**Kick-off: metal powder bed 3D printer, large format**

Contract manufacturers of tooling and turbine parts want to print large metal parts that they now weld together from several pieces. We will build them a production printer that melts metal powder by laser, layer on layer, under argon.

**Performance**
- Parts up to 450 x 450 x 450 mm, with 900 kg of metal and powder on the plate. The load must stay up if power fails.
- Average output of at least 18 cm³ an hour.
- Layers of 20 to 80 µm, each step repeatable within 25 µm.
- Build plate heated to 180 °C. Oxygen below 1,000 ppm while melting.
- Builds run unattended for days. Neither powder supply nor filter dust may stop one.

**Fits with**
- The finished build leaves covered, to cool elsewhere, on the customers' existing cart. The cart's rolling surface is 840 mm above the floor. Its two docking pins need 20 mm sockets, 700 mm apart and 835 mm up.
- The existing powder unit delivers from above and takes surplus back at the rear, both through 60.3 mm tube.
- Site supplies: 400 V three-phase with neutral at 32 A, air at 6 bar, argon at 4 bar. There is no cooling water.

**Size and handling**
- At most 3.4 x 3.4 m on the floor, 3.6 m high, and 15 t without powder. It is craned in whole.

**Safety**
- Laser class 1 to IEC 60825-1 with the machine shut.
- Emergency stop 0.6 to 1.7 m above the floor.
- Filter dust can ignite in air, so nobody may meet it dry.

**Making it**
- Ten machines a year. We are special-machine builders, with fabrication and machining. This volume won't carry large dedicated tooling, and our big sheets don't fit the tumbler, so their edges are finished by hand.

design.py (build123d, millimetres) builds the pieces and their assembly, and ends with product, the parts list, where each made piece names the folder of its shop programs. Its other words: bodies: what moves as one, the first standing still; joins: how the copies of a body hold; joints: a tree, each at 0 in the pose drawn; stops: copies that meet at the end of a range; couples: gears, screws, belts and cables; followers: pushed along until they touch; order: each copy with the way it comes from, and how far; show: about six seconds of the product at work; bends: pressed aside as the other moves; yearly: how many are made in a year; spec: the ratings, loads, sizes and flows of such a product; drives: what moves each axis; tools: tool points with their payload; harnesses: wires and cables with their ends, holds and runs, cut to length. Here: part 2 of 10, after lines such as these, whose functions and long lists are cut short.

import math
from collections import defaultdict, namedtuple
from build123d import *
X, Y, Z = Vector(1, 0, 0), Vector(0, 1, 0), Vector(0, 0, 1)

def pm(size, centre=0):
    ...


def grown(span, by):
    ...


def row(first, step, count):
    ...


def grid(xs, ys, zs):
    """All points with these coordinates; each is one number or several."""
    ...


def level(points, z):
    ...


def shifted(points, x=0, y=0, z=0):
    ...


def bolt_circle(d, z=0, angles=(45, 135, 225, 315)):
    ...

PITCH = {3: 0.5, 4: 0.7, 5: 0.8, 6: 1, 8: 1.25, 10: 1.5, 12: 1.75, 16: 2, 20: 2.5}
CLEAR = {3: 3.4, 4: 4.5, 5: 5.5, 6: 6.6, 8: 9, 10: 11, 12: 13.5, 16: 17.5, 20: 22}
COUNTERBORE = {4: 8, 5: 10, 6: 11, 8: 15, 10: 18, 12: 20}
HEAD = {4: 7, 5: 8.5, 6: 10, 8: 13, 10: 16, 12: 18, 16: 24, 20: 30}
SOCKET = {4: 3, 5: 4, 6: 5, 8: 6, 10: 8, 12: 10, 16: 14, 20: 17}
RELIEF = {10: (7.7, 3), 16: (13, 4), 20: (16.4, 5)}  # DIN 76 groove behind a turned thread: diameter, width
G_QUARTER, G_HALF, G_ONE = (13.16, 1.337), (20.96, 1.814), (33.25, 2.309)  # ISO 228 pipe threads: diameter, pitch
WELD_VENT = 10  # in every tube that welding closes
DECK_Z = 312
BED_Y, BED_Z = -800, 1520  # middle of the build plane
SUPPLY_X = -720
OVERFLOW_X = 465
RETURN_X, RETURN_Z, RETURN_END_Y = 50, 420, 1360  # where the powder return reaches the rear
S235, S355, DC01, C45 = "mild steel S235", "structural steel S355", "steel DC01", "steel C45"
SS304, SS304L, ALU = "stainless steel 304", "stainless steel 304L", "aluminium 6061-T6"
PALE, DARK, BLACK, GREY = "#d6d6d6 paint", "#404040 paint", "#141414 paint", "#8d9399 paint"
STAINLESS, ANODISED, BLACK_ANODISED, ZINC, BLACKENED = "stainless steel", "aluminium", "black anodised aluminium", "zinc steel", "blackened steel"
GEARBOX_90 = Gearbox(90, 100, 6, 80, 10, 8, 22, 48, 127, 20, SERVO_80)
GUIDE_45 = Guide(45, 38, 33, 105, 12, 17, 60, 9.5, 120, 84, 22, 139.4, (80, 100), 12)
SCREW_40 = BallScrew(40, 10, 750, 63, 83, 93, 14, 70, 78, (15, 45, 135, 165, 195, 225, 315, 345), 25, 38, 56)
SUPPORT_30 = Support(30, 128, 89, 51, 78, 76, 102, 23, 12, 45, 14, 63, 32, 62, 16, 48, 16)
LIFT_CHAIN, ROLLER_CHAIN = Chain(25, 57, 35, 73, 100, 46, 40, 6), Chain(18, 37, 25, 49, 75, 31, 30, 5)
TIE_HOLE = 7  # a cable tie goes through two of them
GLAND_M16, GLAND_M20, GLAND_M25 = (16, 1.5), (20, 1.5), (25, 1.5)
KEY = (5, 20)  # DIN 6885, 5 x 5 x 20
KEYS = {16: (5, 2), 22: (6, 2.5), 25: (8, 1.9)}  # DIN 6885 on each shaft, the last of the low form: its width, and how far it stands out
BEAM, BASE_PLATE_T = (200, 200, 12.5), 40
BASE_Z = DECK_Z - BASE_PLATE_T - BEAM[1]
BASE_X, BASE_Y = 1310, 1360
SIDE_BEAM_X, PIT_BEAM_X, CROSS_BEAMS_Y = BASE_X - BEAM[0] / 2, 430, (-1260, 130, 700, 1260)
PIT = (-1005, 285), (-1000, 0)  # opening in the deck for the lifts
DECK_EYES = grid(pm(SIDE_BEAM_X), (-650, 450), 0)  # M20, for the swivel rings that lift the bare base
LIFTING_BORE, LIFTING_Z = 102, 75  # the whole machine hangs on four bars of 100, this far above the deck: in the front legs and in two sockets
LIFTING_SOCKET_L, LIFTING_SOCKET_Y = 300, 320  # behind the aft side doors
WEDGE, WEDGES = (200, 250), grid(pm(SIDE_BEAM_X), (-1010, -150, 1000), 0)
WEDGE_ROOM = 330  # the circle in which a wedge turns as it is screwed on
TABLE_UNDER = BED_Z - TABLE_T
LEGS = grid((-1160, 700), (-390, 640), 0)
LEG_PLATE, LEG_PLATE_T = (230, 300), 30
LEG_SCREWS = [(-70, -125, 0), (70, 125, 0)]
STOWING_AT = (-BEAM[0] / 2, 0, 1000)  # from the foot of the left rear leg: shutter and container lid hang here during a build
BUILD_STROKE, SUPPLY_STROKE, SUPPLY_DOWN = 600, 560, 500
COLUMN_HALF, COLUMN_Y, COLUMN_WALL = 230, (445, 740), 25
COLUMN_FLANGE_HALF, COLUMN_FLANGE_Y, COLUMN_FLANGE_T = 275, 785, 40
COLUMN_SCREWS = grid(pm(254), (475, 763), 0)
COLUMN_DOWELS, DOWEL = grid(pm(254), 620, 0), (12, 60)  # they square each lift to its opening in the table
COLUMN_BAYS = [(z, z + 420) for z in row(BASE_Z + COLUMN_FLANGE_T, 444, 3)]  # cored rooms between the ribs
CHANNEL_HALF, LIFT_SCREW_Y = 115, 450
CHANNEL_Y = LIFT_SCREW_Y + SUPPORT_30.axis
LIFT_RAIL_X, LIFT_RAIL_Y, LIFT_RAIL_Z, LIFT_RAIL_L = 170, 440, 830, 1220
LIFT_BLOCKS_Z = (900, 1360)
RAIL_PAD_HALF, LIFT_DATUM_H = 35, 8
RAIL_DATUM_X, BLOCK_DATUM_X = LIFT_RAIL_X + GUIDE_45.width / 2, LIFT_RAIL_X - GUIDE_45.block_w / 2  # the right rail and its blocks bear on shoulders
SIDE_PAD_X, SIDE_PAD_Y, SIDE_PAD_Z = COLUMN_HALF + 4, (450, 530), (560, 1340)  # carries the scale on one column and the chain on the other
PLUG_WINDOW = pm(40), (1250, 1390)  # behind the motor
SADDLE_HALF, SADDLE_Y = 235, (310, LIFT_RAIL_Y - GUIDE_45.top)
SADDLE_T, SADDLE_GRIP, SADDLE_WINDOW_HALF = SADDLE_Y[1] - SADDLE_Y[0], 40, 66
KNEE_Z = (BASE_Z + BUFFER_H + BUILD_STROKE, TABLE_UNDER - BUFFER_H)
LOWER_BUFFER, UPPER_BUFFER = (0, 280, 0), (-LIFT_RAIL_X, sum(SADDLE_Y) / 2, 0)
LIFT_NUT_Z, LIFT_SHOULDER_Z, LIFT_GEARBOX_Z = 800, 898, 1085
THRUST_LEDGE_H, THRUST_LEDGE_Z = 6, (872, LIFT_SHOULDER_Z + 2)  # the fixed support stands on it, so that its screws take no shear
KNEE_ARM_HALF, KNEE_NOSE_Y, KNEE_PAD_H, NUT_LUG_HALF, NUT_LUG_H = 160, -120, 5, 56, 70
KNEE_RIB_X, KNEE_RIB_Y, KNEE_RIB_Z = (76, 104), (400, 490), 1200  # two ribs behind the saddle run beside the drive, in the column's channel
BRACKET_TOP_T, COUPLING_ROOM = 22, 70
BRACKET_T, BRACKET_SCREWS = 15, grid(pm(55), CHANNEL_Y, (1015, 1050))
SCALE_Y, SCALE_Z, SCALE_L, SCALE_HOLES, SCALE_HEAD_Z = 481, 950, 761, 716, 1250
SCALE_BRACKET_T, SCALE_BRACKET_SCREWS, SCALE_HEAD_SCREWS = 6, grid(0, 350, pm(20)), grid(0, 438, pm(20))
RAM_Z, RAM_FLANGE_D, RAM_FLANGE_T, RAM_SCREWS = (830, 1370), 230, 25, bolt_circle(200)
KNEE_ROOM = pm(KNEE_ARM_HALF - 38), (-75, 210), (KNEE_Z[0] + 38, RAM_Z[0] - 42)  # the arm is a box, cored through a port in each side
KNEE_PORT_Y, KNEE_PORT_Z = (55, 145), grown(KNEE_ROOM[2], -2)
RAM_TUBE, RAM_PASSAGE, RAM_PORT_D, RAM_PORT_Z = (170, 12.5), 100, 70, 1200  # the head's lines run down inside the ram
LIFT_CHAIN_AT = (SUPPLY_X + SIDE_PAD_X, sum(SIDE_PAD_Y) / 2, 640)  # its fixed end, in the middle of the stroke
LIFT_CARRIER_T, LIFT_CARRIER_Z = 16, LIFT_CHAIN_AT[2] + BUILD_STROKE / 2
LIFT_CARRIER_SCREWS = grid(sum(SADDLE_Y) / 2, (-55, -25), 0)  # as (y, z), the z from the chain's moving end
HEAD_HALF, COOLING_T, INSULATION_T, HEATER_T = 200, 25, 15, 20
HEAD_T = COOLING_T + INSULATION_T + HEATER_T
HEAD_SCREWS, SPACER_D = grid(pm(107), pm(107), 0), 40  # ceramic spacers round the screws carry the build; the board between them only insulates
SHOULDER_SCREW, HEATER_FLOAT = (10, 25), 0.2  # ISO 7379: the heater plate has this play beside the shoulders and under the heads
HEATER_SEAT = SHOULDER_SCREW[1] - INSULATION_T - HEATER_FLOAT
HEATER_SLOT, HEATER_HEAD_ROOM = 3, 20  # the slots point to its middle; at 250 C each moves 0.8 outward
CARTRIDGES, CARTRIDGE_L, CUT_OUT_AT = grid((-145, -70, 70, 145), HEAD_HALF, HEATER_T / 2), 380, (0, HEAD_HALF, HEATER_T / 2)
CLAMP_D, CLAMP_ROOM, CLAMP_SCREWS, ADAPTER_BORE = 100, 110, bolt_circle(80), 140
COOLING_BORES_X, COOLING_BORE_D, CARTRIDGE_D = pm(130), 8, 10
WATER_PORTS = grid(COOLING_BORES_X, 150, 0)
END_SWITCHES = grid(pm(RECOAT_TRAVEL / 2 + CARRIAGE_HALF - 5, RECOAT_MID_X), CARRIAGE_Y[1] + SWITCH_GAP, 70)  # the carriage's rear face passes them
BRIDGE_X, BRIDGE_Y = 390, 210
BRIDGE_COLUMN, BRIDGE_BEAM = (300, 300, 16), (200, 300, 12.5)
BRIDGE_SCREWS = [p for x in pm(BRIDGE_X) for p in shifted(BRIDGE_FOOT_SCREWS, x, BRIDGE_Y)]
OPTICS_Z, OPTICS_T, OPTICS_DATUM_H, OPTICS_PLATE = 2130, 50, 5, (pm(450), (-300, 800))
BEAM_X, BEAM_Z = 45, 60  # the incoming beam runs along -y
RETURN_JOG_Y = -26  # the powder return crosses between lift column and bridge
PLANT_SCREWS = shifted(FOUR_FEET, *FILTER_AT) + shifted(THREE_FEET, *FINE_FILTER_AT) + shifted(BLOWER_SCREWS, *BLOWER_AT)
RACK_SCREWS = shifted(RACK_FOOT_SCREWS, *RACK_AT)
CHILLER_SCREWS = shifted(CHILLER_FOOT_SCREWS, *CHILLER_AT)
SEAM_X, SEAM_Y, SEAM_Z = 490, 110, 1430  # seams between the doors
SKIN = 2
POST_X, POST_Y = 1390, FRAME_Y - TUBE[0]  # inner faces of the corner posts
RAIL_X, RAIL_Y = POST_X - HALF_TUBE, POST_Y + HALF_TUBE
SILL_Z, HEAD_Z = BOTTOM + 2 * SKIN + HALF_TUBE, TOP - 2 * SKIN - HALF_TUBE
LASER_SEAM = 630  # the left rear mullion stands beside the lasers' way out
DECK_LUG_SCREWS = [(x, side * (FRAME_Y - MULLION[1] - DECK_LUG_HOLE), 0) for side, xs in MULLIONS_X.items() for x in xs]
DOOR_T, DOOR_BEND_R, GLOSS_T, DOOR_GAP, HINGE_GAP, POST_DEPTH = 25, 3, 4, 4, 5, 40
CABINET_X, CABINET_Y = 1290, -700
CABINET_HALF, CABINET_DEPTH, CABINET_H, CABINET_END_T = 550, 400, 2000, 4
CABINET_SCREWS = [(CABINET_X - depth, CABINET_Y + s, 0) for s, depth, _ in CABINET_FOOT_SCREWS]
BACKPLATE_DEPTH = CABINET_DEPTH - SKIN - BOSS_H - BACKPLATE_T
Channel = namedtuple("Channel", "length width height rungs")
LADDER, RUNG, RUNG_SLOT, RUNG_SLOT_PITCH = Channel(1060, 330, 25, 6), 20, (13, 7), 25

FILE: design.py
CHANNELS = {"Cable ladder": LADDER, "Top ladder": LADDER._replace(length=1268, rungs=7), "Drop ladder": LADDER._replace(length=400, width=70, rungs=3),
            "Cable rung": Channel(40, LADDER.width, 70, 1), "Tie bridge": Channel(30, 70, 35, 1)}
ROD_D, ROD_H, ROD_R, TIE_PITCH, BOW_H, BOW_TIES = 10, 65, 20, 250, 300, (90, 210)
RAILS = {"Cable rail": (600, ROD_H), "Long cable rail": (1100, ROD_H), "Cabinet rail": (1350, ROD_H), "Cable bow": (220, BOW_H), "Long cable bow": (600, BOW_H)}
ROD_FOOT_L, ROD_FLAT, ROD_TAPER = 60, (20, 1.96 * ROD_D, 0.4 * ROD_D), 1.2 * ROD_D  # the rod's ends are turned in and pressed flat for welding
TIE_MOUNT, TIE_MOUNT_H, SCAN_TIE_Y = 28, 7, 245
PLATE_X, CHUTE_DEPTH = CABINET_X - BACKPLATE_DEPTH, BACKPLATE_DEPTH - 42
NEAR_X, FAR_X = pm(20, CABINET_X - CHUTE_DEPTH)  # two layers in the ducts, and the two sides of the rails beside the plate
FORE_CHUTE_Y, AFT_CHUTE_Y = pm(CABINET_HALF - SKIN - ROD_H, CABINET_Y)
LANES_Z = dict(zip(("Mains", "Power", "Motor", "Signal", "Data", "Air"), row(DECK_Z + 800, 50, 6)))  # on the three upright ladders
LADDER_Z = (LANES_Z["Mains"] + LANES_Z["Air"]) / 2
BRIDGE_FRONT, BRIDGE_REAR = pm(BRIDGE_COLUMN[1] / 2, BRIDGE_Y)
BRIDGE_SIDE, BRIDGE_ARM_SIDE, BRIDGE_ARM_TOP = BRIDGE_X + BRIDGE_COLUMN[0] / 2, BRIDGE_X + BRIDGE_BEAM[0] / 2, OPTICS_Z + BRIDGE_BEAM[1]
RISERS_X, RISERS_Z, BOWS_X, BOW_Z = pm(400), (740, 1165), pm(370), 570  # on the columns' fronts, for what comes from the tracks
BOW_TOP, HOPPER_BOW_AT, DROP_Y = BOW_Z + RAILS["Cable bow"][0] / 2, (-450, -680, BRIDGE_ARM_TOP), 790
HOPPER_BOW_Y, HOPPER_BOW_TOP = pm(RAILS["Long cable bow"][0] / 2, HOPPER_BOW_AT[1]), BRIDGE_ARM_TOP + BOW_H
FIBRE_TRAY_W, FIBRE_TRAY_T, FIBRE_TRAY_BEVEL = 460, 4, 105  # the fibres round the bevel on a radius of 110
FIBRE_TRAY_Y, FIBRE_TRAY_Z = (-40, BRIDGE_REAR + 50), (LADDER_Z + LADDER.width / 2, OPTICS_Z + BEAM_Z - 5)
FIBRE_RUNGS_Y, FIBRE_RUNGS_Z = row(0, 135, 3), row(1450, 200, 4)
PANEL_FLANGE, PANEL_TIE_INSET, PANEL_LOW_TIES = 38, 12, pm(165)
RACK_TIES_Z, HANGER_TIES_Z, FILTER_LEG_TIES_Z = row(460, 240, 5), (1000, 1250), (490, 740)
LEG_RUNG_AT = (LEGS[-1][0], BED_Y + LEGS[-1][1] + BEAM[1] / 2, LADDER_Z)  # on the right rear leg, between ladders and cabinet
BASE_EARTH_AT = (LEG_RUNG_AT[0] + 50, LEG_RUNG_AT[1], 1000)
ROOF_LOOM_X, ARM_RAIL_Z, CHAMBER_RAIL_Z = BRIDGE_ARM_SIDE + ROD_H + 13, 2300, BED_Z + END_SWITCHES[0][2] - 9
CABINET_TOP, CABINET_AFT = DECK_Z + CABINET_H, CABINET_Y + CABINET_HALF
Entry = namedtuple("Entry", "middle out along cutout wall grommets")
ENTRIES = {  # each loom's grommet, with its place and bore
    "Side cable entry": Entry(((NEAR_X + FAR_X) / 2, CABINET_AFT, LANES_Z["Motor"]), Y, Z, (250, 86), SKIN, {
        name: ((x, CABINET_AFT, LANES_Z[name]), bore) for name, x, bore in (("Mains", NEAR_X, 25), ("Power", FAR_X, 19), ("Motor", FAR_X, 26), ("Signal", FAR_X, 22), ("Data", NEAR_X, 14))}),
    "Aft cable entry": Entry((FAR_X, AFT_CHUTE_Y - 15, CABINET_TOP), Z, Y, (86, 46), CABINET_END_T, {
        "Roof": ((FAR_X, AFT_CHUTE_Y, CABINET_TOP), 18), "Scanner": ((FAR_X, AFT_CHUTE_Y - RUNG_SLOT_PITCH, CABINET_TOP), 19)}),
    "Fore cable entry": Entry((FAR_X, FORE_CHUTE_Y + 15, CABINET_TOP), Z, Y, (86, 46), CABINET_END_T, {
        "Frame": ((FAR_X, FORE_CHUTE_Y, CABINET_TOP), 17), "Door": ((FAR_X, FORE_CHUTE_Y + 30, CABINET_TOP), 17)}),
}
CONDUIT_HOLE, CONDUIT_EXIT_Z, CONDUIT_Z = 20, 1330, HEAD_Z - 10  # the frame's tubes carry the cables of tower and door switches
GROMMET_HOLE, GROMMET_BORE, GROMMET_RIM = 25, 19, 3.5
DOOR_SWITCH_Z, UPPER_SWITCH_Z, DOOR_SWITCH_L, DOOR_SWITCH_OUT, DOOR_SWITCH_S = 1100, 1560, 110, 35, 25
# Every door from which the lifts can be reached has a switch: in a mullion, to its left and right; in a corner post, at these heights.
MULLION_SWITCHES = {(-SEAM_X, -1): [-1], (SEAM_X, -1): [-1, 1], (-LASER_SEAM, 1): [-1], (SEAM_X, 1): [-1, 1]}
POST_SWITCHES = {(-1, -1): [DOOR_SWITCH_Z, UPPER_SWITCH_Z], (-1, 1): [DOOR_SWITCH_Z, UPPER_SWITCH_Z], (1, 1): [DOOR_SWITCH_Z]}
DOOR_TIES = grid(1330, 1850, -GLOSS_T - SKIN)[0], (POST_X, -RAIL_Y, 2250)  # the screen's loom twists between the door and its post
RETURN_TAPES = grid(OVERFLOW_X, (-450, -200), 0) + grid((150, 350), RETURN_JOG_Y, 0) + grid(RETURN_X, row(120, TIE_PITCH, 5), 0)  # they bind the conveying gas's hose under the pipe
CABINET_TIE = (1180, -1225)
HEATER_TERMINAL_AT = (0, 165, 0)


# ======================================================================================== Modelling helpers
LOW = (Align.CENTER, Align.CENTER, Align.MIN)
CUT = Mode.SUBTRACT
ORIGIN = [(0, 0, 0)]
PIECES = {}


def made(name, material, finish, **more):
    """Lists the piece of the function below as made in the shop."""
    PIECES[name] = {"folder": name.lower().replace(" ", "_"), "material": material, "finish": finish, **more}
    return lambda function: function


def bought(name, sold_as, material=None, finish=None, grams=None, **more):
    """Lists the piece of the function below as bought."""
    given = {"material": material, "finish": finish, "grams": grams}
    PIECES[name] = {"bought": sold_as, **{k: v for k, v in given.items() if v}, **more}
    return lambda function: function


def threads(points, size, length, way=-Z, male=False):
    d, pitch = size if isinstance(size, tuple) else (size, PITCH[size])
    return [{"male": male, "d": d, "pitch": pitch, "from": list(p), "to": list(Vector(p) + way * length)} for p in points]


def at(x=0, y=0, z=0, up=Z, along=None):
    """A place whose z axis points "up" and whose x axis points "along"."""
    if along is None:
        along = Y if abs(up.X) > 0.9 else X
    return Location(Plane((x, y, z), x_dir=along, z_dir=up))


def placed(places, points):
    """The points of a piece at each of its places."""
    return [tuple((place * Location(p)).position) for place in places for p in points]


def block(xs, ys, zs, mode=Mode.ADD):
    """A box between two values on each axis."""
    with Locations((min(xs), min(ys), min(zs))):
        Box(*[abs(b - a) for a, b in (xs, ys, zs)], align=Align.MIN, mode=mode)


def bosses(points, d, length, way=Z, mode=Mode.ADD):
    with Locations(*[at(*p, up=way) for p in points]):
        Cylinder(d / 2, length, align=LOW, mode=mode)


def disc(d, z0, z1, mode=Mode.ADD):
    bosses([(0, 0, min(z0, z1))], d, abs(z1 - z0), mode=mode)


def holes(points, d, depth, way=-Z):
    bosses(points, d, depth, way, CUT)


def counterbores(points, size, depth, sink, way=-Z):
    holes(points, CLEAR[size], depth, way)
    holes(points, COUNTERBORE[size], sink, way)


def rectangle(xs, ys, radius=0):
    with BuildSketch() as outline:
        with Locations((sum(xs) / 2, sum(ys) / 2)):
            Rectangle(abs(xs[1] - xs[0]), abs(ys[1] - ys[0]))
        if radius:
            fillet(outline.vertices(), radius)
    return outline.sketch


def pad(xs, ys, zs, radius, mode=Mode.ADD):
    """A box whose edges along z are rounded."""
    extrude(Pos(0, 0, min(zs)) * rectangle(xs, ys, radius), abs(zs[1] - zs[0]), dir=Z, mode=mode)


def strip(points, thickness, radius):
    """The section of bent sheet: its middle line runs through the points; radius is the inside one."""
    with BuildSketch() as section:
        with BuildLine():
            FilletPolyline(*points, radius=radius + thickness / 2)
        trace(line_width=thickness)
    return section.sketch


def box_section(width, height, wall):
    """Hollow section, EN 10219."""
    with BuildSketch() as section:
        RectangleRounded(width, height, 2 * wall)
        RectangleRounded(width - 2 * wall, height - 2 * wall, wall, mode=CUT)
    return section.sketch


def box_tube(section, length):
    """A sawn length of hollow section that stands on z = 0."""
    with BuildPart() as tube:
        extrude(box_section(*section), length, dir=Z)
    return tube.part


def ring(outside, inside, length):
    with BuildPart() as part:
        disc(outside, 0, length)
        disc(inside, 0, length, CUT)
    return part.part


def cord_seal(xs, ys, radius, cord):
    """Round rubber cord, spliced into a rounded rectangle."""
    with BuildPart() as seal:
        with BuildSketch(Plane.YZ.offset(sum(xs) / 2)):
            with Locations((ys[0], 0)):
                Circle(cord / 2)
        with BuildLine():
            FilletPolyline((sum(xs) / 2, ys[0]), (xs[1], ys[0]), (xs[1], ys[1]), (sum(xs) / 2, ys[1]), radius=radius)
            FilletPolyline((sum(xs) / 2, ys[1]), (xs[0], ys[1]), (xs[0], ys[0]), (sum(xs) / 2, ys[0]), radius=radius)
        sweep()
    return seal.part


def turned_stud(size, shoulder, tip):
    """A thread along z from a shoulder to its chamfered tip, with a relief groove."""
    neck, width = RELIEF[size]
    way, lead = math.copysign(1, tip - shoulder), (size - neck) / 2
    with BuildPart() as stud:
        with BuildSketch(Plane.XZ):
            with BuildLine():
                Polyline((0, shoulder), (neck / 2, shoulder), (neck / 2, shoulder + way * width), (size / 2, shoulder + way * width),
                         (size / 2, tip - way * lead), (neck / 2, tip), (0, tip), close=True)
            make_face()
        revolve(axis=Axis.Z)
    return stud.part


def stud_thread(size, shoulder, tip):
    return threads(grid(0, 0, tip), size, abs(tip - shoulder) - RELIEF[size][1], Z * math.copysign(1, shoulder - tip), male=True)


def slots(points, width, travel, zs):
    """Cuts slots along y; travel: where their two centres lie from each point."""
    with BuildSketch(Plane.XY.offset(min(zs))) as outline:
        with Locations(*[(p[0], p[1] + sum(travel) / 2) for p in points]):
            SlotCenterToCenter(travel[1] - travel[0], width, rotation=90)
    extrude(outline.sketch, abs(zs[1] - zs[0]), dir=Z, mode=CUT)


def vented_tube(section, length):
    with BuildPart() as tube:
        add(box_tube(section, length))
        holes(grid(section[0] / 2, 0, length / 2), WELD_VENT, section[2], -X)
    return tube.part


def groove(xs, ys, radius, width, zs):
    """Cuts a seal groove along a rounded rectangle."""
    half = width / 2
    with BuildSketch(Plane.XY.offset(min(zs))) as track:
        add(rectangle(grown(xs, half), grown(ys, half), radius + half))
        add(rectangle(grown(xs, -half), grown(ys, -half), radius - half), mode=CUT)
    extrude(track.sketch, abs(zs[1] - zs[0]), dir=Z, mode=CUT)


# ======================================================================================== Standard parts
def make_screw(size, length):
    """Socket cap screw, ISO 4762."""
    with BuildPart() as screw:
        disc(size, -length, 0)
        disc(HEAD[size], 0, size)
        with BuildSketch(Plane.XY.offset(size)):
            RegularPolygon(SOCKET[size] / 2, 6, major_radius=False)
        extrude(amount=-0.55 * size, mode=CUT)
    return screw.part


def hexagon_nut(bore, flats, height):
    with BuildPart() as nut:
        with BuildSketch():
            RegularPolygon(flats / 2, 6, major_radius=False)
            Circle(bore / 2, mode=CUT)
        extrude(amount=height)
    return nut.part


@bought("Nut M5", "ISO4032 M5")
def make_nut_m5():
    return hexagon_nut(5, 8, 4.7)


@bought("Set screw", "ISO4026 M5x10")
def make_set_screw():
    with BuildPart() as screw:
        disc(5, -10, 0)
        with BuildSketch():
            RegularPolygon(1.25, 6, major_radius=False)
        extrude(amount=-3, mode=CUT)
    return screw.part


@bought("Dowel", "ISO2338 12x60")
def make_dowel():
    with BuildPart() as dowel:
        disc(DOWEL[0], 0, DOWEL[1])
        chamfer(dowel.edges(), 1.2)
    return dowel.part


def cable_gland(thread, flats, bore):
    """Screws into a thick wall; its insert is closed on the cables."""
    with BuildPart() as gland:
        add(hexagon_nut(bore, flats, 5))
        with Locations((0, 0, 9)):
            add(hexagon_nut(bore, flats, 10))
        disc(thread[0], -8, 23)
        fillet(gland.edges().group_by(Axis.Z)[-1], 3)
        disc(bore, -8, 23, CUT)
    return gland.part


@bought("Lamp gland", "gas-tight brass gland M16 x 1.5 with O-ring, for one cable", "brass", "nickel", 26, threads=threads(ORIGIN, GLAND_M16, 8, male=True))
def make_lamp_gland():
    return cable_gland(GLAND_M16, 18, 5)


@bought("Roller gland", "gas-tight brass gland M20 x 1.5 with O-ring, for two cables", "brass", "nickel", 38, threads=threads(ORIGIN, GLAND_M20, 8, male=True))
def make_roller_gland():
    return cable_gland(GLAND_M20, 22, 11.5)


@bought("Scanner gland", "split brass gland M25 x 1.5 with O-ring, for three cables", "brass", "nickel", 55, threads=threads(ORIGIN, GLAND_M25, 8, male=True))
def make_scanner_gland():
    return cable_gland(GLAND_M25, 27, 13)


def push_in(points, tube, length, way):
    """Push-in sockets for air tube, on a bought unit."""
    bosses(points, 2 * tube, length, way)
    holes([tuple(Vector(p) + way * length) for p in points], tube, length - 2, -way)


def grease_nipple(point, way):
    for d, length in ((8, 3), (4.5, 6)):
        bosses([point], d, length, way)
    bosses([tuple(Vector(point) + way * 6)], 6.5, 3, way)


# ======================================================================================== Bought drive parts
def servo_sockets(servo):
    """For the power and the encoder cable."""
    return [(servo.square / 2 + 10, -10, 50 - servo.length), (servo.square / 2 + 10, 10, 11 - servo.length)]


def servo_case(servo):
    """The flange's face lies on z = 0, the shaft points to +z, the plugs face +x."""
    half = servo.square / 2
    with BuildPart() as case:
        block(pm(half), pm(half), (22 - servo.length, 0))
        chamfer(case.edges().filter_by(Axis.Z), 4)
        block(pm(half - 2), pm(half - 2), (-servo.length, 22 - servo.length))  # encoder cover
        holes(bolt_circle(servo.circle, -servo.flange), 2 * CLEAR[servo.screw], servo.length)
        holes(bolt_circle(servo.circle), CLEAR[servo.screw], servo.flange)
        disc(servo.spigot, 0, 3)
        for x, y, z in servo_sockets(servo):
            block((half - 2, x), pm(9, y), pm(9, z))
        disc(servo.shaft + 0.2, -0.8 * servo.length, 3, CUT)
    return case.part


def servo_shaft(servo):
    with BuildPart() as shaft:
        disc(servo.shaft, -0.75 * servo.length, servo.reach)
        chamfer(shaft.edges().group_by(Axis.Z)[-1], 0.6)
    return shaft.part


def gearbox_case(box):
    """The output flange's face lies on z = 0; the motor seats at z = -length."""
    half, motor = box.square / 2, box.motor
    with BuildPart() as case:
        block(pm(half), pm(half), (-box.flange, 0))
        block(pm(half), pm(half), (-box.length, 18 - box.length))
        chamfer(case.edges().filter_by(Axis.Z), 4)
        disc(box.circle - 2 * CLEAR[box.screw], -box.length, 0)
        disc(box.spigot, 0, box.spigot_h)
        holes(bolt_circle(box.circle), CLEAR[box.screw], box.flange)
        disc(motor.spigot, -box.length, 7 - box.length, CUT)
        disc(motor.shaft + 14.4, -box.length, motor.reach + 6 - box.length, CUT)
        holes(bolt_circle(motor.circle, -box.length), motor.screw, 13, Z)
        disc(box.shaft + 0.2, -box.length, box.spigot_h, CUT)
    return case.part


def motor_threads(box):
    return threads(bolt_circle(box.motor.circle, -box.length), box.motor.screw, 13, Z)


def gearbox_input(box):
    """Clamp hub and sun shaft."""
    motor = box.motor
    with BuildPart() as hub:
        disc(motor.shaft + 14, 8 - box.length, motor.reach + 5 - box.length)
        disc(box.shaft - 6, motor.reach + 5 - box.length, -3)
        disc(motor.shaft, -box.length, motor.reach + 1 - box.length, CUT)
    return hub.part


def gearbox_output(box):
    with BuildPart() as shaft:
        disc(box.shaft, -20, box.reach)
        chamfer(shaft.edges().group_by(Axis.Z)[-1], 0.6)
        disc(box.shaft - 5.8, -20, -2, CUT)  # the sun runs in the carrier
        feather_key(box.shaft, (box.reach - 3 - KEY[1], box.reach - 3))
    return shaft.part


def feather_key(shaft, zs):
    width, proud = KEYS[shaft]
    block((0, shaft / 2 + proud), pm(width / 2), zs)


def keyway(bore, zs):
    width, proud = KEYS[bore]
    block((0, bore / 2 + proud + 0.3), pm(width / 2), zs, CUT)


def bellows_coupling(size, bores, keyed=False):
    """Stands on z = 0; bores: the lower one, keyed for the gearbox, and the upper one, which may be keyed too."""
    wave = (size.length - 2 * size.hub) / 4
    with BuildPart() as coupling:
        disc(size.d, 0, size.length)
        with BuildSketch(Plane.XZ):
            with Locations(*[(size.d / 2, z) for z in row(size.hub + wave / 2, wave, 4)]):
                Rectangle(0.3 * size.d, wave / 2)
        revolve(axis=Axis.Z, mode=CUT)
        disc(bores[0], 0, size.hub, CUT)
        disc(bores[1], size.length - size.hub, size.length, CUT)
        disc(0.62 * size.d, size.hub, size.length - size.hub, CUT)
        for zs in ((0, 0.7 * size.hub), (size.length - 0.7 * size.hub, size.length)):
            block(pm(0.5), (0, size.d), zs, CUT)  # clamp slit and its screw's socket
            holes(grid(size.d / 2, 0.35 * size.d, sum(zs) / 2), 0.16 * size.d, 0.3 * size.d, -X)
        keyway(bores[0], (0, size.hub))
        if keyed:
            keyway(bores[1], (size.length - size.hub, size.length))
    return coupling.part


def rail_section(guide, play=0):
    w, waist, h = guide.width / 2 + play, guide.waist / 2 + play, guide.height
    side = [(w, 0), (w, 0.3 * h), (waist, 0.44 * h), (waist, 0.58 * h), (w, 0.72 * h), (w, h + play)]
    with BuildSketch(Plane.YZ) as section:
        Polygon(*side, *[(-y, z) for y, z in side[::-1]], align=None)
    return section.sketch


def rail_holes(guide, length, z=0):
    count = int((length - 45) // guide.pitch) + 1
    return grid(row(-guide.pitch * (count - 1) / 2, guide.pitch, count), 0, z)


def profile_rail(guide, length):
    """Along x about its middle, its foot on z = 0."""
    with BuildPart() as rail:
        extrude(rail_section(guide), length / 2, both=True)
        counterbores(rail_holes(guide, length, guide.height), guide.screw, guide.height, guide.sink)
    return rail.part


def block_holes(guide):
    return grid(pm(guide.holes[0] / 2), pm(guide.holes[1] / 2), guide.top)


def rail_block(guide):
    with BuildPart() as carriage:
        block(pm(guide.block_l / 2), pm(guide.body_w / 2), (guide.gap, guide.top - 1))
        block(pm(guide.holes[0] / 2 + 0.8 * guide.tap), pm(guide.block_w / 2), (guide.top - guide.flange, guide.top))
        extrude(rail_section(guide, 0.05), guide.block_l, both=True, mode=CUT)
        holes(block_holes(guide), guide.tap, guide.flange)
        grease_nipple((guide.block_l / 2, 0, (guide.height + guide.top) / 2), X)
    return carriage.part


def journal_length(support):
    return support.inner + support.nut_l + 3


def ball_screw(screw, support, keyed=False):
    """The shoulder at the fixed bearing lies on z = 0, the thread above it, the drive end below."""
    journal = journal_length(support)
    with BuildPart() as shaft:
        disc(screw.d, 0, screw.length)
        chamfer(shaft.edges().filter_by(GeomType.CIRCLE), 1)
        disc(support.bore, -journal, screw.length + support.bearing_w + 5)
        disc(screw.end_d, -journal - screw.end_l, -journal)
        if keyed:
            feather_key(screw.end_d, [z - journal - screw.end_l for z in (3, 3 + KEY[1])])
    return shaft.part


def journal_thread(support):
    return threads(grid(0, 0, -journal_length(support)), (support.bore, 1.5), support.nut_l + 5, Z, male=True)


def ball_nut(screw):
    """The flange seats on z = 0 and lies below it; its flats face y."""
    with BuildPart() as nut:
        disc(screw.flange_d, -screw.flange_t, 0)
        block(pm(screw.flange_d), pm(screw.flats / 2), (-screw.flange_t, 0), Mode.INTERSECT)
        holes(bolt_circle(screw.circle, 0, screw.angles), CLEAR[8], screw.flange_t)
        disc(screw.nut_d, 0, screw.nut_l - screw.flange_t)
        disc(screw.d + 0.4, -screw.flange_t, screw.nut_l, CUT)
        block((screw.nut_d / 2, screw.nipple + 5), pm(5), (-screw.flange_t, -3))  # the grease port turns, so that the gun goes on along the screw
        grease_nipple((screw.nipple, 0, -screw.flange_t), -Z)
    return nut.part


def fixed_support_holes(support, y=0):
    return grid(pm(support.across / 2), y, pm(support.along / 2, -2 - support.fixed_l / 2))


def free_support_holes(screw, support, y=0):
    return grid(pm(support.across / 2), y, screw.length + support.bearing_w / 2)


def support_block(support, zs):
    block(pm(support.width / 2), (-support.axis, support.ears - support.axis), zs)
    block(pm(support.crown / 2), (-support.axis, support.height - support.axis), zs)


def fixed_support(support):
    """BK block in the ball screw's coordinates; its foot looks to -y."""
    end = -2 - support.fixed_l
    with BuildPart() as housing:
        support_block(support, (end, -2))
        block(pm(support.crown / 2 - 1), pm(support.crown / 2 - 1), (end - support.cover, end))
        holes(fixed_support_holes(support, -support.axis), CLEAR[support.screw], support.height, Y)
        disc(support.bore + 14.1, -support.inner, 0, CUT)
    return housing.part


def free_support(support):
    """BF block about the middle of its bearing."""
    with BuildPart() as housing:
        support_block(support, pm(support.free_l / 2))
        holes(grid(pm(support.across / 2), -support.axis, 0), CLEAR[support.screw], support.height, Y)
        disc(support.bearing_d + 0.06, *pm(support.free_l), CUT)
    return housing.part


def lock_nut(support):
    with BuildPart() as nut:
        add(ring(support.nut_d, support.bore, support.nut_l))
        with PolarLocations(support.nut_d / 2, 4):
            Box(4, 5, support.nut_l, align=LOW, mode=CUT)
    return nut.part


def rubber_buffer(d, height, stud):
    with BuildPart() as buffer:
        disc(d, 0, height)
        chamfer(buffer.edges().group_by(Axis.Z)[-1], 2)
        disc(stud, -1.5 * stud, 0)
    return buffer.part


def chain_height(chain):
    return 2 * chain.radius + chain.height


def chain_screws(chain, z=0):
    return grid(-chain.bracket / 2, pm(chain.inner_w / 2 - chain.screw), z)


def drag_chain(chain, travel):
    """The fixed bracket lies on z = 0 at x = 0; the loop points to +x. The last link ends half the travel toward the loop."""
    lower = chain.pitch + travel / 2
    upper, middle_z = lower - travel / 2, chain_height(chain) / 2
    links = [at(lower - k * chain.pitch, 0, middle_z + side * chain.radius) for side, run in ((-1, lower), (1, upper)) for k in range(int(run / chain.pitch + 0.7))]
    bend = round(math.pi * chain.radius / chain.pitch)
    links += [Pos(lower, 0, middle_z) * Rot(0, 180 * k / bend, 0) * Pos(0, 0, chain.radius) for k in range(1, bend)]
    with BuildPart() as carrier:
        for height, width, mode in ((chain.height, chain.width, Mode.ADD), (chain.inner_h, chain.inner_w, CUT)):
            with BuildSketch(Plane.XZ):
                with Locations((lower, middle_z)):
                    Circle(chain.radius + height / 2)
                    Circle(chain.radius - height / 2, mode=CUT)
                    Rectangle(middle_z, 2 * middle_z, align=(Align.MAX, Align.CENTER), mode=CUT)
                for side, run in ((-1, lower + chain.bracket), (1, upper)):
                    add(rectangle((lower - run, lower), pm(height / 2, middle_z + side * chain.radius)))
            extrude(amount=width / 2, both=True, mode=mode)
        with Locations(*links):  # windows between the cross bars
            Box(0.5 * chain.pitch, chain.inner_w, 1.2 * chain.height, mode=CUT)
        for side in (-1, 1):  # the links' pins
            holes(placed(links, grid(0, side * chain.width / 2, 0)), 0.4 * chain.height, 1, Y * -side)
        holes(chain_screws(chain), CLEAR[chain.screw], chain.height, Z)
        block((-chain.bracket, -5), pm(chain.inner_w / 2), (chain.height / 2, chain.height), CUT)  # the bracket is open
    return carrier.part


def moving_end(chain, travel):
    return at(travel / 2, 0, chain_height(chain), -Z)


def chain_bracket(chain):
    """The moving end's bracket, which hinges on the last link."""
    with BuildPart() as bracket:
        block((-chain.bracket, 0), pm(chain.width / 2), (0, chain.height))
        block((-chain.bracket, 0), pm(chain.inner_w / 2), pm(chain.inner_h / 2, chain.height / 2), CUT)
        block((-chain.bracket, -5), pm(chain.inner_w / 2), (chain.height / 2, chain.height), CUT)
        holes(chain_screws(chain), CLEAR[chain.screw], chain.height, Z)
    return bracket.part


# ======================================================================================== Base and legs
@bought("Levelling wedge", "levelling wedge mount 250 x 200, set to 72, 10000 kg, with M20 hold-down", "cast iron", BLACK, 22000, threads=threads(grid(0, 0, BASE_Z), 20, 12, Z, male=True))
def make_levelling_wedge():
    with BuildPart() as wedge:
        for zs in ((0, 24), (BASE_Z - 22, BASE_Z)):
            pad(pm(WEDGE[0] / 2), pm(WEDGE[1] / 2), zs, 10)
        block(pm(WEDGE[0] / 2 - 10), pm(WEDGE[1] / 2 - 18), (24, BASE_Z - 22))
        with BuildSketch(Plane.XZ.offset(WEDGE[1] / 2 - 18)):  # adjusting screw
            with Locations((0, 37)):
                RegularPolygon(11, 6, major_radius=False)
        extrude(amount=16)
        disc(20, BASE_Z, BASE_Z + 12)
    return wedge.part


def base_beam(length, mitred=False):
    """Along x about its middle, its underside on z = 0. The four mitred ones form a ring, which is vented in its side beams."""
    end, half = length / 2, BEAM[0] / 2
    with BuildPart() as beam:
        extrude(Plane.YZ * Pos(0, BEAM[1] / 2) * box_section(*BEAM), end, both=True)
        if mitred:
            with BuildSketch():
                Polygon((-end, -half), (end, -half), (end - BEAM[0], half), (BEAM[0] - end, half), align=None)
            extrude(amount=BEAM[1], mode=Mode.INTERSECT)
        else:
            holes(grid(end - BEAM[0], half, BEAM[1] / 2), WELD_VENT, BEAM[2], -Y)
    return beam.part


@made("Base side beam", S355, BLACK)
def make_base_side_beam():
    with BuildPart() as beam:
        add(base_beam(2 * BASE_Y, mitred=True))
        holes([(y, 0, 0) for x, y, _ in WEDGES if x > 0], 20, BEAM[2], Z)
        holes(grid(0, -BEAM[0] / 2, BEAM[1] / 2), WELD_VENT, BEAM[2], Y)
    return beam.part


@made("Left base side beam", S355, BLACK)
def make_left_base_side_beam():
    with BuildPart() as beam:
        add(make_base_side_beam())
        mirror(about=Plane.YZ, mode=Mode.REPLACE)
    return beam.part


@made("Base end beam", S355, BLACK)
def make_base_end_beam():
    return base_beam(2 * BASE_X, mitred=True)


@made("Base cross beam", S355, BLACK)
def make_base_cross_beam():
    return base_beam(2 * SIDE_BEAM_X - BEAM[0])


@made("Base pit beam", S355, BLACK)
def make_base_pit_beam():
    return base_beam(CROSS_BEAMS_Y[1] - CROSS_BEAMS_Y[0] - BEAM[0])


@made("Sole plate", S355, BLACK)
def make_sole_plate():
    with BuildPart() as sole:
        pad((BEAM[0] / 2 - SIDE_BEAM_X - 40, PIT_BEAM_X), CROSS_BEAMS_Y[:2], (-BASE_PLATE_T, 0), 30)
        holes(WEDGES[:2], WEDGE_ROOM, BASE_PLATE_T)
        with Locations((0, BED_Y), (SUPPLY_X, BED_Y)):
            holes(COLUMN_SCREWS, 16, BASE_PLATE_T)
            holes([LOWER_BUFFER], 10, BASE_PLATE_T)
    return sole.part


@made("Deck", S355, BLACK)
def make_deck():
    with BuildPart() as deck:
        pad(pm(BASE_X), pm(BASE_Y), (-BASE_PLATE_T, 0), 10)
        pad(*PIT, (-BASE_PLATE_T, 0), 20, CUT)
        holes(BRIDGE_SCREWS + DECK_EYES, 20, BASE_PLATE_T)
        holes(DECK_LUG_SCREWS, 12, BASE_PLATE_T - 12)
        holes(PLANT_SCREWS + CABINET_SCREWS + RACK_SCREWS + CHILLER_SCREWS, 10, BASE_PLATE_T)
    return deck.part


@made("Leg tube", S355, BLACK)
def make_leg_tube():
    with BuildPart() as leg:
        add(box_tube(BEAM, TABLE_UNDER - DECK_Z - LEG_PLATE_T))
        holes(grid(0, -BEAM[1] / 2, LIFTING_Z), LIFTING_BORE, BEAM[1], Y)
        holes([STOWING_AT], 10, BEAM[2], X)
    return leg.part

@made("Lifting socket", S355, BLACK)
def make_lifting_socket():
    """Its mouth lies on x = 0, at the deck's edge; it is welded all round with a throat of 10."""
    with BuildPart() as socket:
        block((-LIFTING_SOCKET_L, 0), pm(LIFTING_Z), (0, 2 * LIFTING_Z))
        holes(grid(0, 0, LIFTING_Z), LIFTING_BORE, LIFTING_SOCKET_L, -X)
    return socket.part


@made("Leg plate", S355, BLACK)
def make_leg_plate():
    with BuildPart() as plate:
        pad(pm(LEG_PLATE[0] / 2), pm(LEG_PLATE[1] / 2), (0, LEG_PLATE_T), 15)
        holes(LEG_SCREWS, CLEAR[20], LEG_PLATE_T, Z)
        disc(60, 0, LEG_PLATE_T, CUT)  # vent and sling hole
    return plate.part


# ======================================================================================== Lifts
LIFT_SCREW_PLACE = at(0, LIFT_SCREW_Y, LIFT_SHOULDER_Z, -Z)
LIFT_RAIL_PLACES = [at(x, LIFT_RAIL_Y, LIFT_RAIL_Z, -Y, Z) for x in pm(LIFT_RAIL_X)]
LIFT_BLOCK_PLACES = [at(x, LIFT_RAIL_Y, z, -Y, Z) for z in LIFT_BLOCKS_Z for x in pm(LIFT_RAIL_X)]
LIFT_CHAIN_PLACE = at(*LIFT_CHAIN_AT, X, Z)
KNEE_TIE_PLACES = at(-SADDLE_HALF, sum(SADDLE_Y) / 2, 750, -X, Y), at(SADDLE_HALF, sum(SADDLE_Y) / 2, 950, X, Z), at(SADDLE_HALF, SADDLE_Y[0] + 20, KNEE_PORT_Z[0] + 3.5, X, Y)
LIFT_CARRIER_PLACE = at(-SADDLE_HALF - LIFT_CARRIER_T, 0, LIFT_CARRIER_Z, X, Y)


def column_casting():
    """A ribbed box with a channel for the ball screw, before any hole is drilled."""
    zs, rail_z = (BASE_Z, TABLE_UNDER), pm(LIFT_RAIL_L / 2, LIFT_RAIL_Z)
    with BuildPart() as column:
        pad(pm(COLUMN_HALF), COLUMN_Y, zs, 5)
        for z in (BASE_Z, TABLE_UNDER - COLUMN_FLANGE_T):
            pad(pm(COLUMN_FLANGE_HALF), (COLUMN_Y[0], COLUMN_FLANGE_Y), (z, z + COLUMN_FLANGE_T), 10)
        block(pm(CHANNEL_HALF), (COLUMN_Y[0], CHANNEL_Y), zs, CUT)
        block(pm(CHANNEL_HALF), (CHANNEL_Y - THRUST_LEDGE_H, CHANNEL_Y), THRUST_LEDGE_Z)
        for bay in COLUMN_BAYS:
            with BuildSketch(Plane.XY.offset(bay[0])) as room:
                add(rectangle(pm(COLUMN_HALF - COLUMN_WALL), (COLUMN_Y[0] + 30, COLUMN_Y[1] - COLUMN_WALL)))
                add(rectangle(pm(CHANNEL_HALF + COLUMN_WALL), (COLUMN_Y[0], CHANNEL_Y + 35)), mode=CUT)
                fillet(room.vertices(), 20)
            extrude(amount=bay[1] - bay[0], mode=CUT)
        holes(grid(0, COLUMN_Y[1], [sum(bay) / 2 for bay in COLUMN_BAYS]), 240, COLUMN_WALL, -Y)  # core and sling openings
        extrude(Plane.XZ.offset(-CHANNEL_Y) * rectangle(*PLUG_WINDOW, 20), 40, dir=Y, mode=CUT)
        for x in pm(LIFT_RAIL_X):
            block(pm(RAIL_PAD_HALF, x), (LIFT_RAIL_Y, COLUMN_Y[0]), rail_z)
        block((RAIL_DATUM_X, LIFT_RAIL_X + RAIL_PAD_HALF), (LIFT_RAIL_Y - LIFT_DATUM_H, LIFT_RAIL_Y), rail_z)
        block((COLUMN_HALF, SIDE_PAD_X), SIDE_PAD_Y, SIDE_PAD_Z)
    return column.part


@made("Lift column", "cast iron GJL-300", GREY)
def make_lift_column():
    support_holes = fixed_support_holes(SUPPORT_30, -SUPPORT_30.axis) + free_support_holes(SCREW_40, SUPPORT_30, -SUPPORT_30.axis)
    chain_holes = shifted(placed([LIFT_CHAIN_PLACE], chain_screws(LIFT_CHAIN)), -SUPPLY_X)
    with BuildPart() as column:
        add(column_casting())
        holes(placed(LIFT_RAIL_PLACES, rail_holes(GUIDE_45, LIFT_RAIL_L)) + placed([LIFT_SCREW_PLACE], support_holes), 12, 25, Y)
        holes(BRACKET_SCREWS, 8, 22, Y)
        holes(grid(SIDE_PAD_X, SCALE_Y, pm(SCALE_HOLES / 2, SCALE_Z)) + chain_holes, 6, 18, -X)
        holes(level(COLUMN_SCREWS, BASE_Z) + level(COLUMN_SCREWS, TABLE_UNDER - COLUMN_FLANGE_T), CLEAR[16], COLUMN_FLANGE_T, Z)
        holes(level(COLUMN_DOWELS, TABLE_UNDER), DOWEL[0], COLUMN_FLANGE_T)
    return column.part


def knee_core():
    with BuildPart() as core:
        block(*KNEE_ROOM)
        fillet(core.edges(), 20)
        extrude(Plane.YZ * rectangle(KNEE_PORT_Y, KNEE_PORT_Z, 20), KNEE_ARM_HALF, both=True)
        disc(RAM_PASSAGE, sum(KNEE_ROOM[2]) / 2, RAM_Z[0])
    return core.part


def knee_casting():
    """Ribbed saddle, boxed arm and the lug for the ball nut, before any hole is drilled. Each kN on the ram sinks it 0.01 and tilts it 0.024 mrad."""
    arm_top, lug_top = RAM_Z[0] - KNEE_PAD_H, LIFT_NUT_Z + NUT_LUG_H
    with BuildPart() as knee:
        block(pm(SADDLE_HALF), SADDLE_Y, KNEE_Z)
        pad(pm(KNEE_ARM_HALF), (KNEE_NOSE_Y, SADDLE_Y[1]), (KNEE_Z[0], arm_top), 60)
        root = knee.edges().filter_by_position(Axis.Y, SADDLE_Y[0], SADDLE_Y[0]).filter_by_position(Axis.X, *pm(KNEE_ARM_HALF)).filter_by_position(Axis.Z, KNEE_Z[0], arm_top)
        fillet(root, 12)
        disc(RAM_FLANGE_D, arm_top, RAM_Z[0])
        with BuildSketch(Plane.YZ.offset(KNEE_RIB_X[0]), Plane.YZ.offset(-KNEE_RIB_X[1])):
            Polygon((SADDLE_Y[1], KNEE_Z[0]), (KNEE_RIB_Y[1], KNEE_Z[0]), (KNEE_RIB_Y[1], KNEE_RIB_Z), (KNEE_RIB_Y[0], KNEE_Z[1]), (SADDLE_Y[1], KNEE_Z[1]), align=None)
        extrude(amount=KNEE_RIB_X[1] - KNEE_RIB_X[0])
        block(pm(KNEE_RIB_X[0]), (SADDLE_Y[1], KNEE_RIB_Y[1]), (LIFT_NUT_Z + KNEE_PAD_H, lug_top))
        between_ribs = knee.edges().filter_by_position(Axis.X, *pm(KNEE_RIB_X[0] + 1)).filter_by_position(Axis.Y, SADDLE_Y[1] - 1, KNEE_RIB_Y[1] - 1)
        fillet(between_ribs.filter_by_position(Axis.Z, KNEE_Z[0] + 1, KNEE_RIB_Z), 8)
        pad(pm(NUT_LUG_HALF), (KNEE_RIB_Y[0], KNEE_RIB_Y[1]), (LIFT_NUT_Z, lug_top), 15)
        block((KNEE_RIB_X[1], BLOCK_DATUM_X), (SADDLE_Y[1], SADDLE_Y[1] + LIFT_DATUM_H), KNEE_Z)
        for zs in ((890, 1150), (1330, 1500)):  # windows for the key and a sling
            extrude(Plane.XZ.offset(-SADDLE_Y[0]) * rectangle(pm(SADDLE_WINDOW_HALF), zs, 20), SADDLE_T, dir=Y, mode=CUT)
        add(knee_core(), mode=CUT)
    return knee.part


@made("Knee", "ductile iron GJS-600", GREY)
def make_knee():
    with BuildPart() as knee:
        add(knee_casting())
        counterbores([(x, SADDLE_Y[0], z) for x, _, z in placed(LIFT_BLOCK_PLACES, block_holes(GUIDE_45))], 12, SADDLE_T, SADDLE_T - SADDLE_GRIP, Y)
        holes(shifted(SCALE_BRACKET_SCREWS, SADDLE_HALF, 0, SCALE_HEAD_Z), 6, 16, -X)
        holes(placed([LIFT_CARRIER_PLACE], level(LIFT_CARRIER_SCREWS, LIFT_CARRIER_T)), 8, 18, X)
        with Locations((0, LIFT_SCREW_Y, 0)):
            disc(SCREW_40.nut_d, LIFT_NUT_Z, LIFT_NUT_Z + NUT_LUG_H, CUT)  # nut housing 40
            holes(bolt_circle(SCREW_40.circle, LIFT_NUT_Z, SCREW_40.angles), 8, 22, Z)
        holes(level(RAM_SCREWS, RAM_Z[0]), 12, 27)
    return knee.part


@made("Gearbox bracket", C45, BLACKENED)
def make_gearbox_bracket():
    back = CHANNEL_Y - LIFT_SCREW_Y
    with BuildPart() as bracket:
        block(pm(70), (-55, back), (-BRACKET_TOP_T, 0))
        block(pm(70), (back - BRACKET_T, back), (-82, 0))
        disc(GEARBOX_90.spigot, -GEARBOX_90.spigot_h - 2, 0, CUT)  # planetary square 90
        disc(COUPLING_ROOM, -BRACKET_TOP_T, 0, CUT)
        holes(bolt_circle(GEARBOX_90.circle), GEARBOX_90.screw, 15)
        holes(shifted(BRACKET_SCREWS, 0, -LIFT_SCREW_Y, -LIFT_GEARBOX_Z), CLEAR[8], BRACKET_T, -Y)
    return bracket.part


@made("Scale bracket", S235, ZINC)
def make_scale_bracket():
    with BuildPart() as bracket:
        block((0, SCALE_BRACKET_T), (330, 449), pm(38))
        holes(SCALE_BRACKET_SCREWS, CLEAR[6], SCALE_BRACKET_T, X)
        holes(SCALE_HEAD_SCREWS, 6, SCALE_BRACKET_T, X)
    return bracket.part


LIFT_ENERGY_CHAIN = "energy chain 25 x 57 inside, R 100, travel 600, with end brackets"


@bought("Lift chain", LIFT_ENERGY_CHAIN, "PA6-GF30", "black plastic", 715)
def make_lift_chain():
    return drag_chain(LIFT_CHAIN, BUILD_STROKE)


@bought("Lift chain end", LIFT_ENERGY_CHAIN, "PA6-GF30", "black plastic", 35)
def make_lift_chain_end():
    return chain_bracket(LIFT_CHAIN)


LIFT_TIE_Z = -LIFT_CHAIN.bracket - 25


@made("Lift chain carrier", ALU, ANODISED)
def make_lift_chain_carrier():
    """Reaches from the knee's side to the chain's moving end; x to the rear, y up."""
    middle_y = LIFT_CHAIN_AT[1]
    with BuildPart() as carrier:
        pad((SADDLE_Y[0] + 15, middle_y + 40), (LIFT_TIE_Z - 20, 0), (0, LIFT_CARRIER_T), 8)
        counterbores(LIFT_CARRIER_SCREWS, 8, LIFT_CARRIER_T, 9, Z)
        holes([(middle_y + y, x, 0) for x, y, _ in chain_screws(LIFT_CHAIN)], LIFT_CHAIN.screw, LIFT_CARRIER_T, Z)
        holes(grid(pm(9, middle_y), LIFT_TIE_Z, 0), TIE_HOLE, LIFT_CARRIER_T, Z)
    return carrier.part


@made("Ram tube", S355, GREY)
def make_ram_tube():
    foot = RAM_Z[0] + RAM_FLANGE_T
    with BuildPart() as tube:
        add(ring(RAM_TUBE[0], RAM_TUBE[0] - 2 * RAM_TUBE[1], RAM_Z[1] - RAM_FLANGE_T - foot))
        holes(grid(0, 0, RAM_PORT_Z - foot), RAM_PORT_D, RAM_TUBE[0], Y)
    return tube.part


@made("Ram flange", S355, GREY)
def make_ram_flange():
    with BuildPart() as flange:
        add(ring(RAM_FLANGE_D, RAM_PASSAGE, RAM_FLANGE_T))
        holes(RAM_SCREWS, CLEAR[12], RAM_FLANGE_T, Z)
    return flange.part


@made("Supply adapter", S355, ZINC)
def make_supply_adapter():
    with BuildPart() as adapter:
        add(ring(RAM_FLANGE_D, ADAPTER_BORE, HEAD_T))
        holes(RAM_SCREWS, CLEAR[12], HEAD_T, Z)
    return adapter.part


@made("Cooling plate", ALU, ANODISED)
def make_cooling_plate():
    with BuildPart() as plate:
        pad(pm(HEAD_HALF), pm(HEAD_HALF), (0, COOLING_T), 15)
        holes(RAM_SCREWS, 12, COOLING_T, Z)
        holes(HEAD_SCREWS, 8, COOLING_T, Z)
        holes(CLAMP_SCREWS + [HEATER_TERMINAL_AT], 6, COOLING_T, Z)
        disc(20, 0, COOLING_T, CUT)  # air to the stud clamp
        mouths, cross = grid(COOLING_BORES_X, HEAD_HALF, COOLING_T / 2), grid(HEAD_HALF, COOLING_BORES_X[0], COOLING_T / 2)
        for points, way in ((mouths, -Y), (cross, -X)):  # a U of water bores, plugged at the edges
            holes(points, COOLING_BORE_D, HEAD_HALF + COOLING_BORES_X[1] + 6, way)
            holes(points, G_QUARTER[0], 13, way)
        holes(WATER_PORTS, G_QUARTER[0], 13, Z)  # G1/4 water ports
    return plate.part


@bought("Bore plug", "socket plug G1/4, DIN 906 form", "brass", "brass", 8, threads=threads(ORIGIN, G_QUARTER, 10, male=True))
def make_bore_plug():
    with BuildPart() as plug:
        disc(G_QUARTER[0], -10, 0)
        with BuildSketch():
            RegularPolygon(3.5, 6, major_radius=False)
        extrude(amount=-5, mode=CUT)
    return plug.part


WATER_FITTING_H = 21


@bought("Water fitting", "push-in stud G1/4 with O-ring, for water tube 8", "brass", "nickel", 22, threads=threads(ORIGIN, G_QUARTER, 7, male=True))
def make_water_fitting():
    with BuildPart() as fitting:
        add(hexagon_nut(8, 16, 5.5))
        disc(G_QUARTER[0], -7, WATER_FITTING_H)
        disc(8, 3, WATER_FITTING_H, CUT)
        disc(6, -7, 3, CUT)
    return fitting.part


@made("Insulating plate", "ceramic fibre board", "#e8e2d0 plastic")
def make_insulating_plate():
    with BuildPart() as plate:
        pad(pm(HEAD_HALF), pm(HEAD_HALF), (0, INSULATION_T), 15)
        holes(HEAD_SCREWS, SPACER_D + 1, INSULATION_T, Z)
        disc(CLAMP_ROOM, 0, INSULATION_T, CUT)
    return plate.part


@bought("Ceramic spacer", "steatite C221 spacer bush 40 x 12 x 15, faces ground", "ceramic", "white plastic", 48)
def make_ceramic_spacer():
    return ring(SPACER_D, SHOULDER_SCREW[0] + 2, INSULATION_T)


@bought("Shoulder screw", "shoulder screw 10 x 25, M8, ISO 7379, 12.9", "alloy steel 42CrMo4", BLACKENED, 30, threads=threads(ORIGIN, 8, 13, male=True))
def make_shoulder_screw():
    d, length = SHOULDER_SCREW
    with BuildPart() as screw:
        disc(8, -13, 0)
        disc(d - 0.04, 0, length)
        disc(16, length, length + 7)
        with BuildSketch(Plane.XY.offset(length + 7)):
            RegularPolygon(2.5, 6, major_radius=False)
        extrude(amount=-4.2, mode=CUT)
    return screw.part


@made("Heater plate", "aluminium tooling plate", ANODISED)
def make_heater_plate():
    """Floats on its spacers: four radial slots keep it centred as it grows."""
    with BuildPart() as plate:
        pad(pm(HEAD_HALF), pm(HEAD_HALF), (0, HEATER_T), 15)
        holes(level(HEAD_SCREWS, HEATER_SEAT), HEATER_HEAD_ROOM, HEATER_T, Z)
        with BuildSketch(), PolarLocations(math.hypot(*HEAD_SCREWS[0]), len(HEAD_SCREWS), 45):
            SlotCenterToCenter(HEATER_SLOT, SHOULDER_SCREW[0] + HEATER_FLOAT)
        extrude(amount=HEATER_SEAT, mode=CUT)
        disc(CLAMP_ROOM, 0, HEATER_T, CUT)
        holes(CARTRIDGES, CARTRIDGE_D, CARTRIDGE_L + 3, -Y)
        holes(CARTRIDGES, G_QUARTER[0], 14, -Y)
        holes([CUT_OUT_AT], 4, 10, -Y)
    return plate.part


@bought("Cartridge heater", "screw-in cartridge heater 10 x 380, G1/4, 230 V 500 W, with thermocouple and earth lead", SS304, STAINLESS, 160,
        threads=threads(ORIGIN, G_QUARTER, 10, male=True))
def make_cartridge_heater():
    with BuildPart() as cartridge:
        disc(CARTRIDGE_D - 0.04, -CARTRIDGE_L, 0)
        disc(G_QUARTER[0], -10, 0)
        add(hexagon_nut(6, 17, 6))
        disc(12, 0, 14)  # the leads leave this cap at a right angle
    return cartridge.part


@bought("Heater cutout", "ceramic bimetal thermal cut-out 250 C, manual reset, 230 V 16 A, stud M4", "ceramic", "white plastic", 8, threads=threads(ORIGIN, 4, 6, male=True))
def make_heater_cutout():
    with BuildPart() as cutout:
        disc(16, 0, 12)
        disc(4, -6, 0)
    return cutout.part


@bought("Heater terminal", "covered ceramic terminal block, 18 poles with links, 400 V 16 A, earthed by its stud M6", "ceramic", "white plastic", 90, threads=threads(ORIGIN, 6, 10, male=True))
def make_heater_terminal():
    with BuildPart() as terminal:
        pad(pm(40), pm(12), (0, 20), 3)
        disc(6, -10, 0)
    return terminal.part


@bought("Stud clamp", "zero-point clamp module 100 x 35, spring locked, released by air at 6 bar, 10 kN", "stainless steel 420", STAINLESS, 1700)
def make_stud_clamp():
    height = INSULATION_T + HEATER_T - 1
    with BuildPart() as clamp:
        disc(CLAMP_D, 0, height)
        disc(32.2, 6, height, CUT)
        counterbores(level(CLAMP_SCREWS, height), 6, height, 9)
        push_in(ORIGIN, 6, COOLING_T, -Z)
    return clamp.part


LIFT_GUIDE = "ball rail 45, 1220 long, with two flanged blocks, 77.6 kN"
LIFT_BALL_SCREW = "ground ball screw 40 x 10, C3, thread 750, keyed end, preloaded nut, 58 kN"
LIFT_FIXED = "screw support BK30 heavy, two 60 degree bearings 30 x 62, 43 kN"
LIFT_FREE = "screw support BF30 with bearing 6206"
LIFT_GEARBOX = "planetary gearbox square 90, ratio 20, clamp hub 19, keyed shaft 22, 130 N m"
LIFT_MOTOR = "servo motor 80, 230 V 750 W, 2.39 N m, 3000 rpm, multi-turn absolute encoder, holding brake 24 V"
LIFT_SCALE = "sealed absolute linear scale 640, 0.1 micron, 5 V"


@bought("Lift rail", LIFT_GUIDE, "bearing steel", "ground steel", 12700)
def make_lift_rail():
    return profile_rail(GUIDE_45, LIFT_RAIL_L)


@bought("Lift block", LIFT_GUIDE, "bearing steel", "grey steel", 2790, threads=threads(block_holes(GUIDE_45), GUIDE_45.tap, GUIDE_45.flange))
def make_lift_block():
    return rail_block(GUIDE_45)


@bought("Lift screw", LIFT_BALL_SCREW, "bearing steel", "bright steel", 7500, threads=journal_thread(SUPPORT_30))
def make_lift_screw():
    return ball_screw(SCREW_40, SUPPORT_30, keyed=True)


@bought("Lift nut", LIFT_BALL_SCREW, "bearing steel", "grey steel", 1338)
def make_lift_nut():
    return ball_nut(SCREW_40)


@bought("Lift fixed support", LIFT_FIXED, C45, BLACKENED, 2871)
def make_lift_fixed_support():
    return fixed_support(SUPPORT_30)


@bought("Lift thrust bearings", LIFT_FIXED, "bearing steel", "ground steel", 346)
def make_lift_thrust_bearings():
    return ring(SUPPORT_30.bore + 14, SUPPORT_30.bore, -SUPPORT_30.inner)


@bought("Lift lock nut", "bearing lock nut M30 x 1.5", C45, BLACKENED, 130, threads=threads(ORIGIN, (30, 1.5), SUPPORT_30.nut_l, Z))
def make_lift_lock_nut():
    return lock_nut(SUPPORT_30)
